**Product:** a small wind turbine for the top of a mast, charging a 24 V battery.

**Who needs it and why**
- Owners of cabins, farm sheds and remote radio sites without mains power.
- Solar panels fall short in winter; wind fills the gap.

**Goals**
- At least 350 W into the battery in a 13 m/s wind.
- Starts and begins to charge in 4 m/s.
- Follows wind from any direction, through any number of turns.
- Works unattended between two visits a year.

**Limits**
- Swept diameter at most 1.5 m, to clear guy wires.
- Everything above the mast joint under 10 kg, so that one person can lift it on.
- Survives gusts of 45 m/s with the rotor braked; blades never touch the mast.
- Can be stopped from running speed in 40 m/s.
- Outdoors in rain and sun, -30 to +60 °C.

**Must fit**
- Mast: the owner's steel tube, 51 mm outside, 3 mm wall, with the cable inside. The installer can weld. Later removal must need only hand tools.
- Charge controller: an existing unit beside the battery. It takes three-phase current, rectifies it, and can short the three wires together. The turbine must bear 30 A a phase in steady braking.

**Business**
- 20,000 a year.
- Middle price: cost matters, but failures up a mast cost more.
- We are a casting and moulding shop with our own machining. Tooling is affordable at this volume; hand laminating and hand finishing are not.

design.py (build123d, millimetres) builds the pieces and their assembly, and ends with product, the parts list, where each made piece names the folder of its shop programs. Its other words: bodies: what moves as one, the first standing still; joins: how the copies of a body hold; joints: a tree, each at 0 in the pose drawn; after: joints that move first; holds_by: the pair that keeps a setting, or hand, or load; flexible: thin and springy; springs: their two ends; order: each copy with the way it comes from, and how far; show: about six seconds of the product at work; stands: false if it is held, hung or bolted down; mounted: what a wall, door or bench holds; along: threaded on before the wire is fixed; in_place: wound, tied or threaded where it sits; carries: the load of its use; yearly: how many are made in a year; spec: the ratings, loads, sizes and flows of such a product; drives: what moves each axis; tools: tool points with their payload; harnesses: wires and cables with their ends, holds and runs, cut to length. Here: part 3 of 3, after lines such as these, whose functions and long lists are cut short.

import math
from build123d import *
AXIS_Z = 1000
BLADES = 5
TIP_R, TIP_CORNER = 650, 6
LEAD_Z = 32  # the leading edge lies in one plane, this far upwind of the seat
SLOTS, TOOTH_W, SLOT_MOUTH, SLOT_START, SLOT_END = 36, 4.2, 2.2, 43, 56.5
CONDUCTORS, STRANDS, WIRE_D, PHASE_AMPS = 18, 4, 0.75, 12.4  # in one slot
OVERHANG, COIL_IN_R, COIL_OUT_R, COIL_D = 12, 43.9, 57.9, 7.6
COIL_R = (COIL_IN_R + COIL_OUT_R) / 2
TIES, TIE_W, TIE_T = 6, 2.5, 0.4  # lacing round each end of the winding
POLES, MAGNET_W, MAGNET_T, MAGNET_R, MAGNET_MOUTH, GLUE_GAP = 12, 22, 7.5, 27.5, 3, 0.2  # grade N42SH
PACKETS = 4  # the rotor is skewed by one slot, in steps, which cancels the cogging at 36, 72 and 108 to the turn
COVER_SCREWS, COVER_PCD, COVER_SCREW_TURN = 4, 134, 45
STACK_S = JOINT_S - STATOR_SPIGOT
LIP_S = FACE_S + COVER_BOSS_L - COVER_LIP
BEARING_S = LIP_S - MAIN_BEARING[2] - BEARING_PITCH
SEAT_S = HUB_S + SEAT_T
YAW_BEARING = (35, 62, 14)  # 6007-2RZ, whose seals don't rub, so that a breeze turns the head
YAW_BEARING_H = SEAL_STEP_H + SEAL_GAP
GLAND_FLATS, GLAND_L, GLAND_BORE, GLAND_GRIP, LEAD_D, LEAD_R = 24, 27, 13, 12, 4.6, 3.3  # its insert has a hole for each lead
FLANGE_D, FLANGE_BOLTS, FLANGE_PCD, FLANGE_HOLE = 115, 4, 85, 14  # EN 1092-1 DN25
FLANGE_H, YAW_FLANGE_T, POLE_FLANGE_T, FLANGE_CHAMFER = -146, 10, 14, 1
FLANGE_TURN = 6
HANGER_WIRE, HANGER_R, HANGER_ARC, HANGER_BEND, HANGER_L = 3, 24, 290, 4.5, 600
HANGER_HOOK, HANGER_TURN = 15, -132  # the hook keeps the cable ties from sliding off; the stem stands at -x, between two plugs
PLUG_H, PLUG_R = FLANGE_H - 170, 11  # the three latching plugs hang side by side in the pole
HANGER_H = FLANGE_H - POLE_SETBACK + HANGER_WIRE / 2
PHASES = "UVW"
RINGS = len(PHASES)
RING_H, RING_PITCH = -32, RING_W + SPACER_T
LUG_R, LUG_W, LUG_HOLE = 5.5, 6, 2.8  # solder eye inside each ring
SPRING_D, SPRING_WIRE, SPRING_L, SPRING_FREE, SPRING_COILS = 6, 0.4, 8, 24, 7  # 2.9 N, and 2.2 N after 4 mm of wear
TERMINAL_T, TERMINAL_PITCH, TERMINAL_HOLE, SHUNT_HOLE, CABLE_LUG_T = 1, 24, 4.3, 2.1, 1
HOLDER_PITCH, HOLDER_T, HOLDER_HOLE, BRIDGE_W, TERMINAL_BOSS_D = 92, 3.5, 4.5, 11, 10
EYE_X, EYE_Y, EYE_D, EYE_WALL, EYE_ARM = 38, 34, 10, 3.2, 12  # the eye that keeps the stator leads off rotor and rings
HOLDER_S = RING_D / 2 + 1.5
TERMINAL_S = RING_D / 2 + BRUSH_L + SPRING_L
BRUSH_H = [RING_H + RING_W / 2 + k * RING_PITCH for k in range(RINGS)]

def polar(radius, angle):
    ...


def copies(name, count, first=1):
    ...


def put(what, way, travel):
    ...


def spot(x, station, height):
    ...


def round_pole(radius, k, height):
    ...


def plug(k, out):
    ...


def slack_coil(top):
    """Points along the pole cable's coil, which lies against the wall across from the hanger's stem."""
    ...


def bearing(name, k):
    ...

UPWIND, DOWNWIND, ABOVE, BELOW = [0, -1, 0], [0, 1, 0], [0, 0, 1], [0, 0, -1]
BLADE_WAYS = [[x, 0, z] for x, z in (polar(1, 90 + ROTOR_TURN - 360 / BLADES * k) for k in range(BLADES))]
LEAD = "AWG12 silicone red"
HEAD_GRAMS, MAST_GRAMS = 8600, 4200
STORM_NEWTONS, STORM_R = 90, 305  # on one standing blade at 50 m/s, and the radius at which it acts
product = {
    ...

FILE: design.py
    "joins": [
        ["Pole flange-1", "Pole-1", "weld"],  # MIG fillet under the flange; the bead isn't drawn
        ["Cable hanger-1", "Pole-1", "rests"],  # the yaw flange shuts its ring in
        ["Yaw flange-1", "Yaw spindle-1", "weld"],  # MIG fillet on top of the flange; the bead isn't drawn
        *[[copy, "Ring carrier-1", "glue"] for name in ("Slip ring", "Ring spacer") for copy in copies(name, RINGS)],  # epoxy
        *[[inner, "Yaw spindle-1", "glue"] for inner in copies("Yaw bearing inner", 2)],  # a sliding fit, with a retaining compound that can be undone
        *[[outer, "Body-1", "press"] for outer in copies("Yaw bearing outer", 2)],
        ["Yaw seal-1", "Body-1", "press"],
        ["Bearing hood-1", "Body-1", "press"],  # the brush holder above it keeps it from coming out
        *[["Brush holder-1", insert, "overmould"] for insert in copies("Terminal insert", 2 * RINGS)],
        *[[f"Brush-{k}", f"Brush terminal-{k}", "solder"] for k in range(1, RINGS + 1)],  # only the shunt is soldered, and the block slides
        ["Stator core-1", "Front cover-1", "press"],  # heat eases this fit; the cover screws in its notches then key it, and the body traps it
        *[[liner, other, "glue"] for liner in copies("Slot liner", SLOTS) for other in ("Stator core-1", "Winding-1")],  # by the impregnating varnish
        *[[wedge, "Winding-1", "glue"] for wedge in copies("Slot wedge", SLOTS)],  # likewise
        *[[tie, "Winding-1", "tie"] for tie in copies("Coil tie", 2 * TIES)],
        *[[outer, "Front cover-1", "press"] for outer in copies("Shaft bearing outer", 2)],
        *[[inner, "Shaft-1", "press"] for inner in copies("Shaft bearing inner", 2)],
        *[[core, "Shaft-1", "press"] for core in copies("Rotor core", PACKETS)],  # all in one stroke, from a nest that sets their steps, over a straight knurl, which is drawn plain
        *[[magnet, f"Rotor core-{k // POLES + 1}", "glue"] for k, magnet in enumerate(copies("Magnet", PACKETS * POLES))],  # epoxy; the slots' lips take the spin
        *[[sleeve, f"Blade-{k // 2 + 1}", "press"] for k, sleeve in enumerate(copies("Blade sleeve", 2 * BLADES))],  # knurled, and drawn plain
        ["Nose cone-1", "Hub-1", "snap"],
    ],
    # The wind moves both axes, without end; there is no motor, and no payload.
    "joints": [
        {"name": "yaw", "type": "hinge", "on": "mast", "moves": "head", "at": spot(0, 0, YAW_BEARING_H + YAW_BEARING[2]), "axis": ABOVE, "holds_by": "load"},
        {"name": "rotor", "type": "hinge", "on": "head", "moves": "rotor", "at": spot(0, (BEARING_S + LIP_S) / 2, 0), "axis": DOWNWIND, "holds_by": "load"},
    ],
    "drives": [],
    "tools": [],
    "springs": [{"copy": spring, "from": ["head", spot(0, TERMINAL_S - SPRING_L, h)], "to": ["head", spot(0, TERMINAL_S, h)]}
                for spring, h in zip(copies("Brush spring", RINGS), BRUSH_H)],
    # The one source is the winding: three phases in star, 20 V between lines and 12.4 A at 600 rpm.
    # Stator leads -> brush terminals -> brushes -> slip rings -> output leads -> three plugs -> pole cable; all bear 30 A.
    # The cable goes on to the separate controller (rectifier and short-circuit brake), its fuse and the 24 V battery.
    "harnesses": [
        {"name": "Stator leads", "after": "@brush gear",
         "ends": {"coil": {"on": "Winding-1", "by": "lead", "at": spot(0, STACK_S - OVERHANG, COIL_R), "out": DOWNWIND, "row": [1, 0, 0], "pitch": 5},
                  **{phase: {"on": terminal, "by": "ring M4", "at": spot(TERMINAL_PITCH / 2, TERMINAL_S + TERMINAL_T, h), "out": [1, 0, 0], "row": UPWIND}
                     for phase, terminal, h in zip(PHASES, copies("Brush terminal", RINGS), BRUSH_H)}},
         "holds": {"eye": {"by": "Brush holder-1", "at": spot(EYE_X, HOLDER_S + HOLDER_T / 2, BRUSH_H[1] + EYE_Y), "along": DOWNWIND}},
         "runs": [{"via": ["coil", 135, spot(4, -15, 40), spot(20, 12, 22), spot(36, -4, 18), "eye"], "cover": "white sleeve"},
                  *[[phase, length, "eye"] for phase, length in zip(PHASES, (70, 56, 44))]],
         "wires": [[phase, f"coil.{k}", f"{phase}.1", LEAD, PHASE_AMPS] for k, phase in enumerate(PHASES, 1)]},
        *[{"name": f"Output lead {phase}", "after": "Ring carrier-1",
           "ends": {"ring": {"on": f"Slip ring-{k + 1}", "by": "solder", "at": round_pole(LUG_R, k, RING_H + k * RING_PITCH), "out": BELOW},
                    "plug": {**plug(k, ABOVE), "mates": f"Pole cable.socket {phase}", "fitted_in_place": True}},
           "holds": {"gland": {"by": "Cable gland-1", "at": round_pole(LEAD_R, k, FLANGE_H - GLAND_L + GLAND_GRIP / 2), "along": BELOW, "after": "Cable gland-1"}},
           "runs": [["ring", 136 + k * RING_PITCH, "gland", 109, "plug"]],
           "wires": [[phase, "ring.1", "plug.1", LEAD, PHASE_AMPS]]} for k, phase in enumerate(PHASES)],
        {"name": "Pole cable", "after": "Cable hanger-1",
         "ends": {**{f"socket {phase}": {**plug(k, BELOW), "mates": f"Output lead {phase}.plug"} for k, phase in enumerate(PHASES)},
                  "controller": {"by": "open", "at": [0, 0, 10], "out": ABOVE}},
         "holds": {"spread": {"at": spot(0, 0, PLUG_H - 85), "along": BELOW},
                   "hanger": {"tie": "Cable hanger-1", "at": spot(-11.5, 0, HANGER_H - HANGER_L + 2 * HANGER_HOOK), "along": BELOW}},
         "runs": [*[[f"socket {phase}", 46, "spread"] for phase in PHASES], ["spread", 570, *slack_coil(PLUG_H - 115), "hanger", 275, "controller"]],
         "wires": [[phase, f"socket {phase}.1", f"controller.{k}", LEAD, PHASE_AMPS] for k, phase in enumerate(PHASES, 1)]},
    ],
    "order": [
        {"put": ["Pole-1"]},
        put("Pole flange-1", ABOVE, 20),
        put("Cable hanger-1", ABOVE, HANGER_L + 20),
        {"group": "stator", "steps": [
            {"put": ["Stator core-1"]},
            put(copies("Slot liner", SLOTS), DOWNWIND, 40),
            {"put": ["Winding-1"], "in_place": "wound"},  # wound on formers and drawn in through the slots' mouths
            put(copies("Slot wedge", SLOTS), DOWNWIND, 50),
            {"put": copies("Coil tie", 2 * TIES), "in_place": "tied"}]},
        *[{"group": f"packet {k}", "steps": [
            {"put": [f"Rotor core-{k}"]},
            put(copies("Magnet", POLES, first=(k - 1) * POLES + 1), DOWNWIND, 15)]} for k in range(1, PACKETS + 1)],
        {"group": "magnet rotor", "steps": [
            {"put": ["Shaft-1"]},
            *[put(f"@packet {k}", DOWNWIND, 40) for k in range(PACKETS, 0, -1)]]},
        {"group": "generator", "steps": [
            {"put": ["Front cover-1"]},
            put(bearing("Shaft", 2), DOWNWIND, 60),
            put(["Inner spacer-1", "Outer spacer-1"], DOWNWIND, 50),
            put(bearing("Shaft", 1), DOWNWIND, 50),
            put("Cover circlip-1", DOWNWIND, 40),
            put("@stator", DOWNWIND, 50),
            put("@magnet rotor", DOWNWIND, 130),
            put("Hub collar-1", UPWIND, 60),
            put("Slinger-1", UPWIND, 65),
            put("Hub key-1", [-v for v in BLADE_WAYS[0]], 10)]},
        {"group": "slip ring", "steps": [
            {"put": ["Ring carrier-1"]},
            *[put(f"{name}-{k}", ABOVE, 40) for k in range(1, RINGS + 1) for name in ("Slip ring", "Ring spacer")]]},
        {"group": "yaw shaft", "steps": [
            {"put": ["Yaw flange-1"]},
            put("Yaw spindle-1", ABOVE, 15),
            put("@slip ring", ABOVE, 15),  # screwed in, as are the gland and all screws and nuts
            put("Carrier screw-1", UPWIND, 10),
            put("Cable gland-1", BELOW, 50)]},
        {"group": "brush gear", "steps": [
            {"put": copies("Terminal insert", 2 * RINGS)},
            put("Brush holder-1", DOWNWIND, 12),  # moulded round them, not pushed on
            put(copies("Brush", RINGS), UPWIND, 25),
            put(copies("Brush spring", RINGS), UPWIND, 15),
            put(copies("Brush terminal", RINGS), UPWIND, 10),
            put(copies("Terminal washer", RINGS), UPWIND, 5),
            put(copies("Terminal screw", RINGS), UPWIND, 12)]},
        {"group": "head", "steps": [
            {"put": ["Body-1"]},
            put(bearing("Yaw", 2), BELOW, 50),
            put(bearing("Yaw", 1), BELOW, 35),
            put("Neck circlip-1", BELOW, 20),
            put("Yaw seal-1", BELOW, 15),
            put("@yaw shaft", BELOW, 110),
            {"put": ["Spindle circlip-1"], "path": [[0, 0, 66], [0, -90, 0]]},  # it drops over the rings unopened; right-angle pliers spread it from the mouth
            {"put": ["Bearing hood-1"], "path": [[0, 0, 66], [0, -100, 0]]},
            put("@brush gear", UPWIND, 55),
            put(copies("Holder washer", 2), UPWIND, 50),
            put(copies("Holder wave washer", 2), UPWIND, 50),
            put(copies("Holder screw", 2), UPWIND, 60),
            put(copies("Terminal washer", RINGS, first=RINGS + 1), UPWIND, 30),
            put(copies("Terminal screw", RINGS, first=RINGS + 1), UPWIND, 40),
            put("Cover O-ring-1", UPWIND, 10),
            put("@generator", UPWIND, 45),
            put(copies("Cover washer", COVER_SCREWS), UPWIND, 15),
            put(copies("Cover screw", COVER_SCREWS), UPWIND, 65)]},
        put("@head", ABOVE, 40),
        put(copies("Flange washer", FLANGE_BOLTS), BELOW, 10),
        put(copies("Flange bolt", FLANGE_BOLTS), BELOW, 55),
        *[{"put": [copy], "path": [[0, 0, lift], [*polar(30, FLANGE_TURN + 360 / FLANGE_BOLTS * k), 0]]}
          for k in range(FLANGE_BOLTS) for copy, lift in ((f"Flange washer-{FLANGE_BOLTS + k + 1}", 25), (f"Flange nut-{k + 1}", 22))],
        *[{"group": f"blade {k}", "steps": [
            {"put": [f"Blade-{k}"]},
            put(copies("Blade sleeve", 2, first=2 * k - 1), DOWNWIND, 15)]} for k in range(1, BLADES + 1)],
        {"group": "wind rotor", "steps": [
            {"put": ["Hub-1"]},
            put(copies("Blade nut", 2 * BLADES), DOWNWIND, 12),
            *[put(f"@blade {k}", way, 70) for k, way in enumerate(BLADE_WAYS, 1)],
            put(copies("Blade washer", 2 * BLADES), UPWIND, 20),
            put(copies("Blade bolt", 2 * BLADES), UPWIND, 35)]},
        put("@wind rotor", UPWIND, 55),
        put("Hub washer-1", UPWIND, 30),
        put("Shaft nut-1", UPWIND, 30),
        put("Nose cone-1", UPWIND, 50),
    ],
    "show": [
        {"move": {"rotor": 360}, "seconds": 1.5, "steady": True},
        {"move": {"rotor": 1080, "yaw": 180}, "seconds": 2.5, "steady": True},
        {"move": {"rotor": 1800, "yaw": 360}, "seconds": 2.5, "steady": True},
    ],
    "carries": [{"on": ["Hub-1"], "newtons": BLADES * STORM_NEWTONS, "way": DOWNWIND}],
    "stands": False,
    "mounted": ["Pole-1"],
    "spec": {
        "size": [None, None, AXIS_Z + TIP_R],
        "grams": HEAD_GRAMS + MAST_GRAMS,
        "volts": 24, "watts": 400, "amps": 16.7,  # direct, behind the controller; the head itself gives three phases
        "hz": 60, "ka": 0.05, "watts_lost": 125, "cooling": "IC418",
        "bil_kv": 0.8, "ip": 54,
        "mates": [["Yaw flange-1", f"PCD {FLANGE_PCD}"], ["Pole flange-1", f"PCD {FLANGE_PCD}"], ["Shaft-1", "M16"], ["Cable gland-1", "gland M20"]],
        "swap": {"pull": ABOVE, "grip": "Body-1", "release": "four M12 flange bolts and three plugs", "live": False, "tools": True},
        "loads": [{"joint": "rotor", "newton_metres": 27},  # braking; 9 at the rated output
                  {"on": "Blade-1", "newtons": STORM_NEWTONS, "way": DOWNWIND, "at": spot(0, SEAT_S + LEAD_Z - 6, STORM_R)}],  # spread over the blade
    },
}
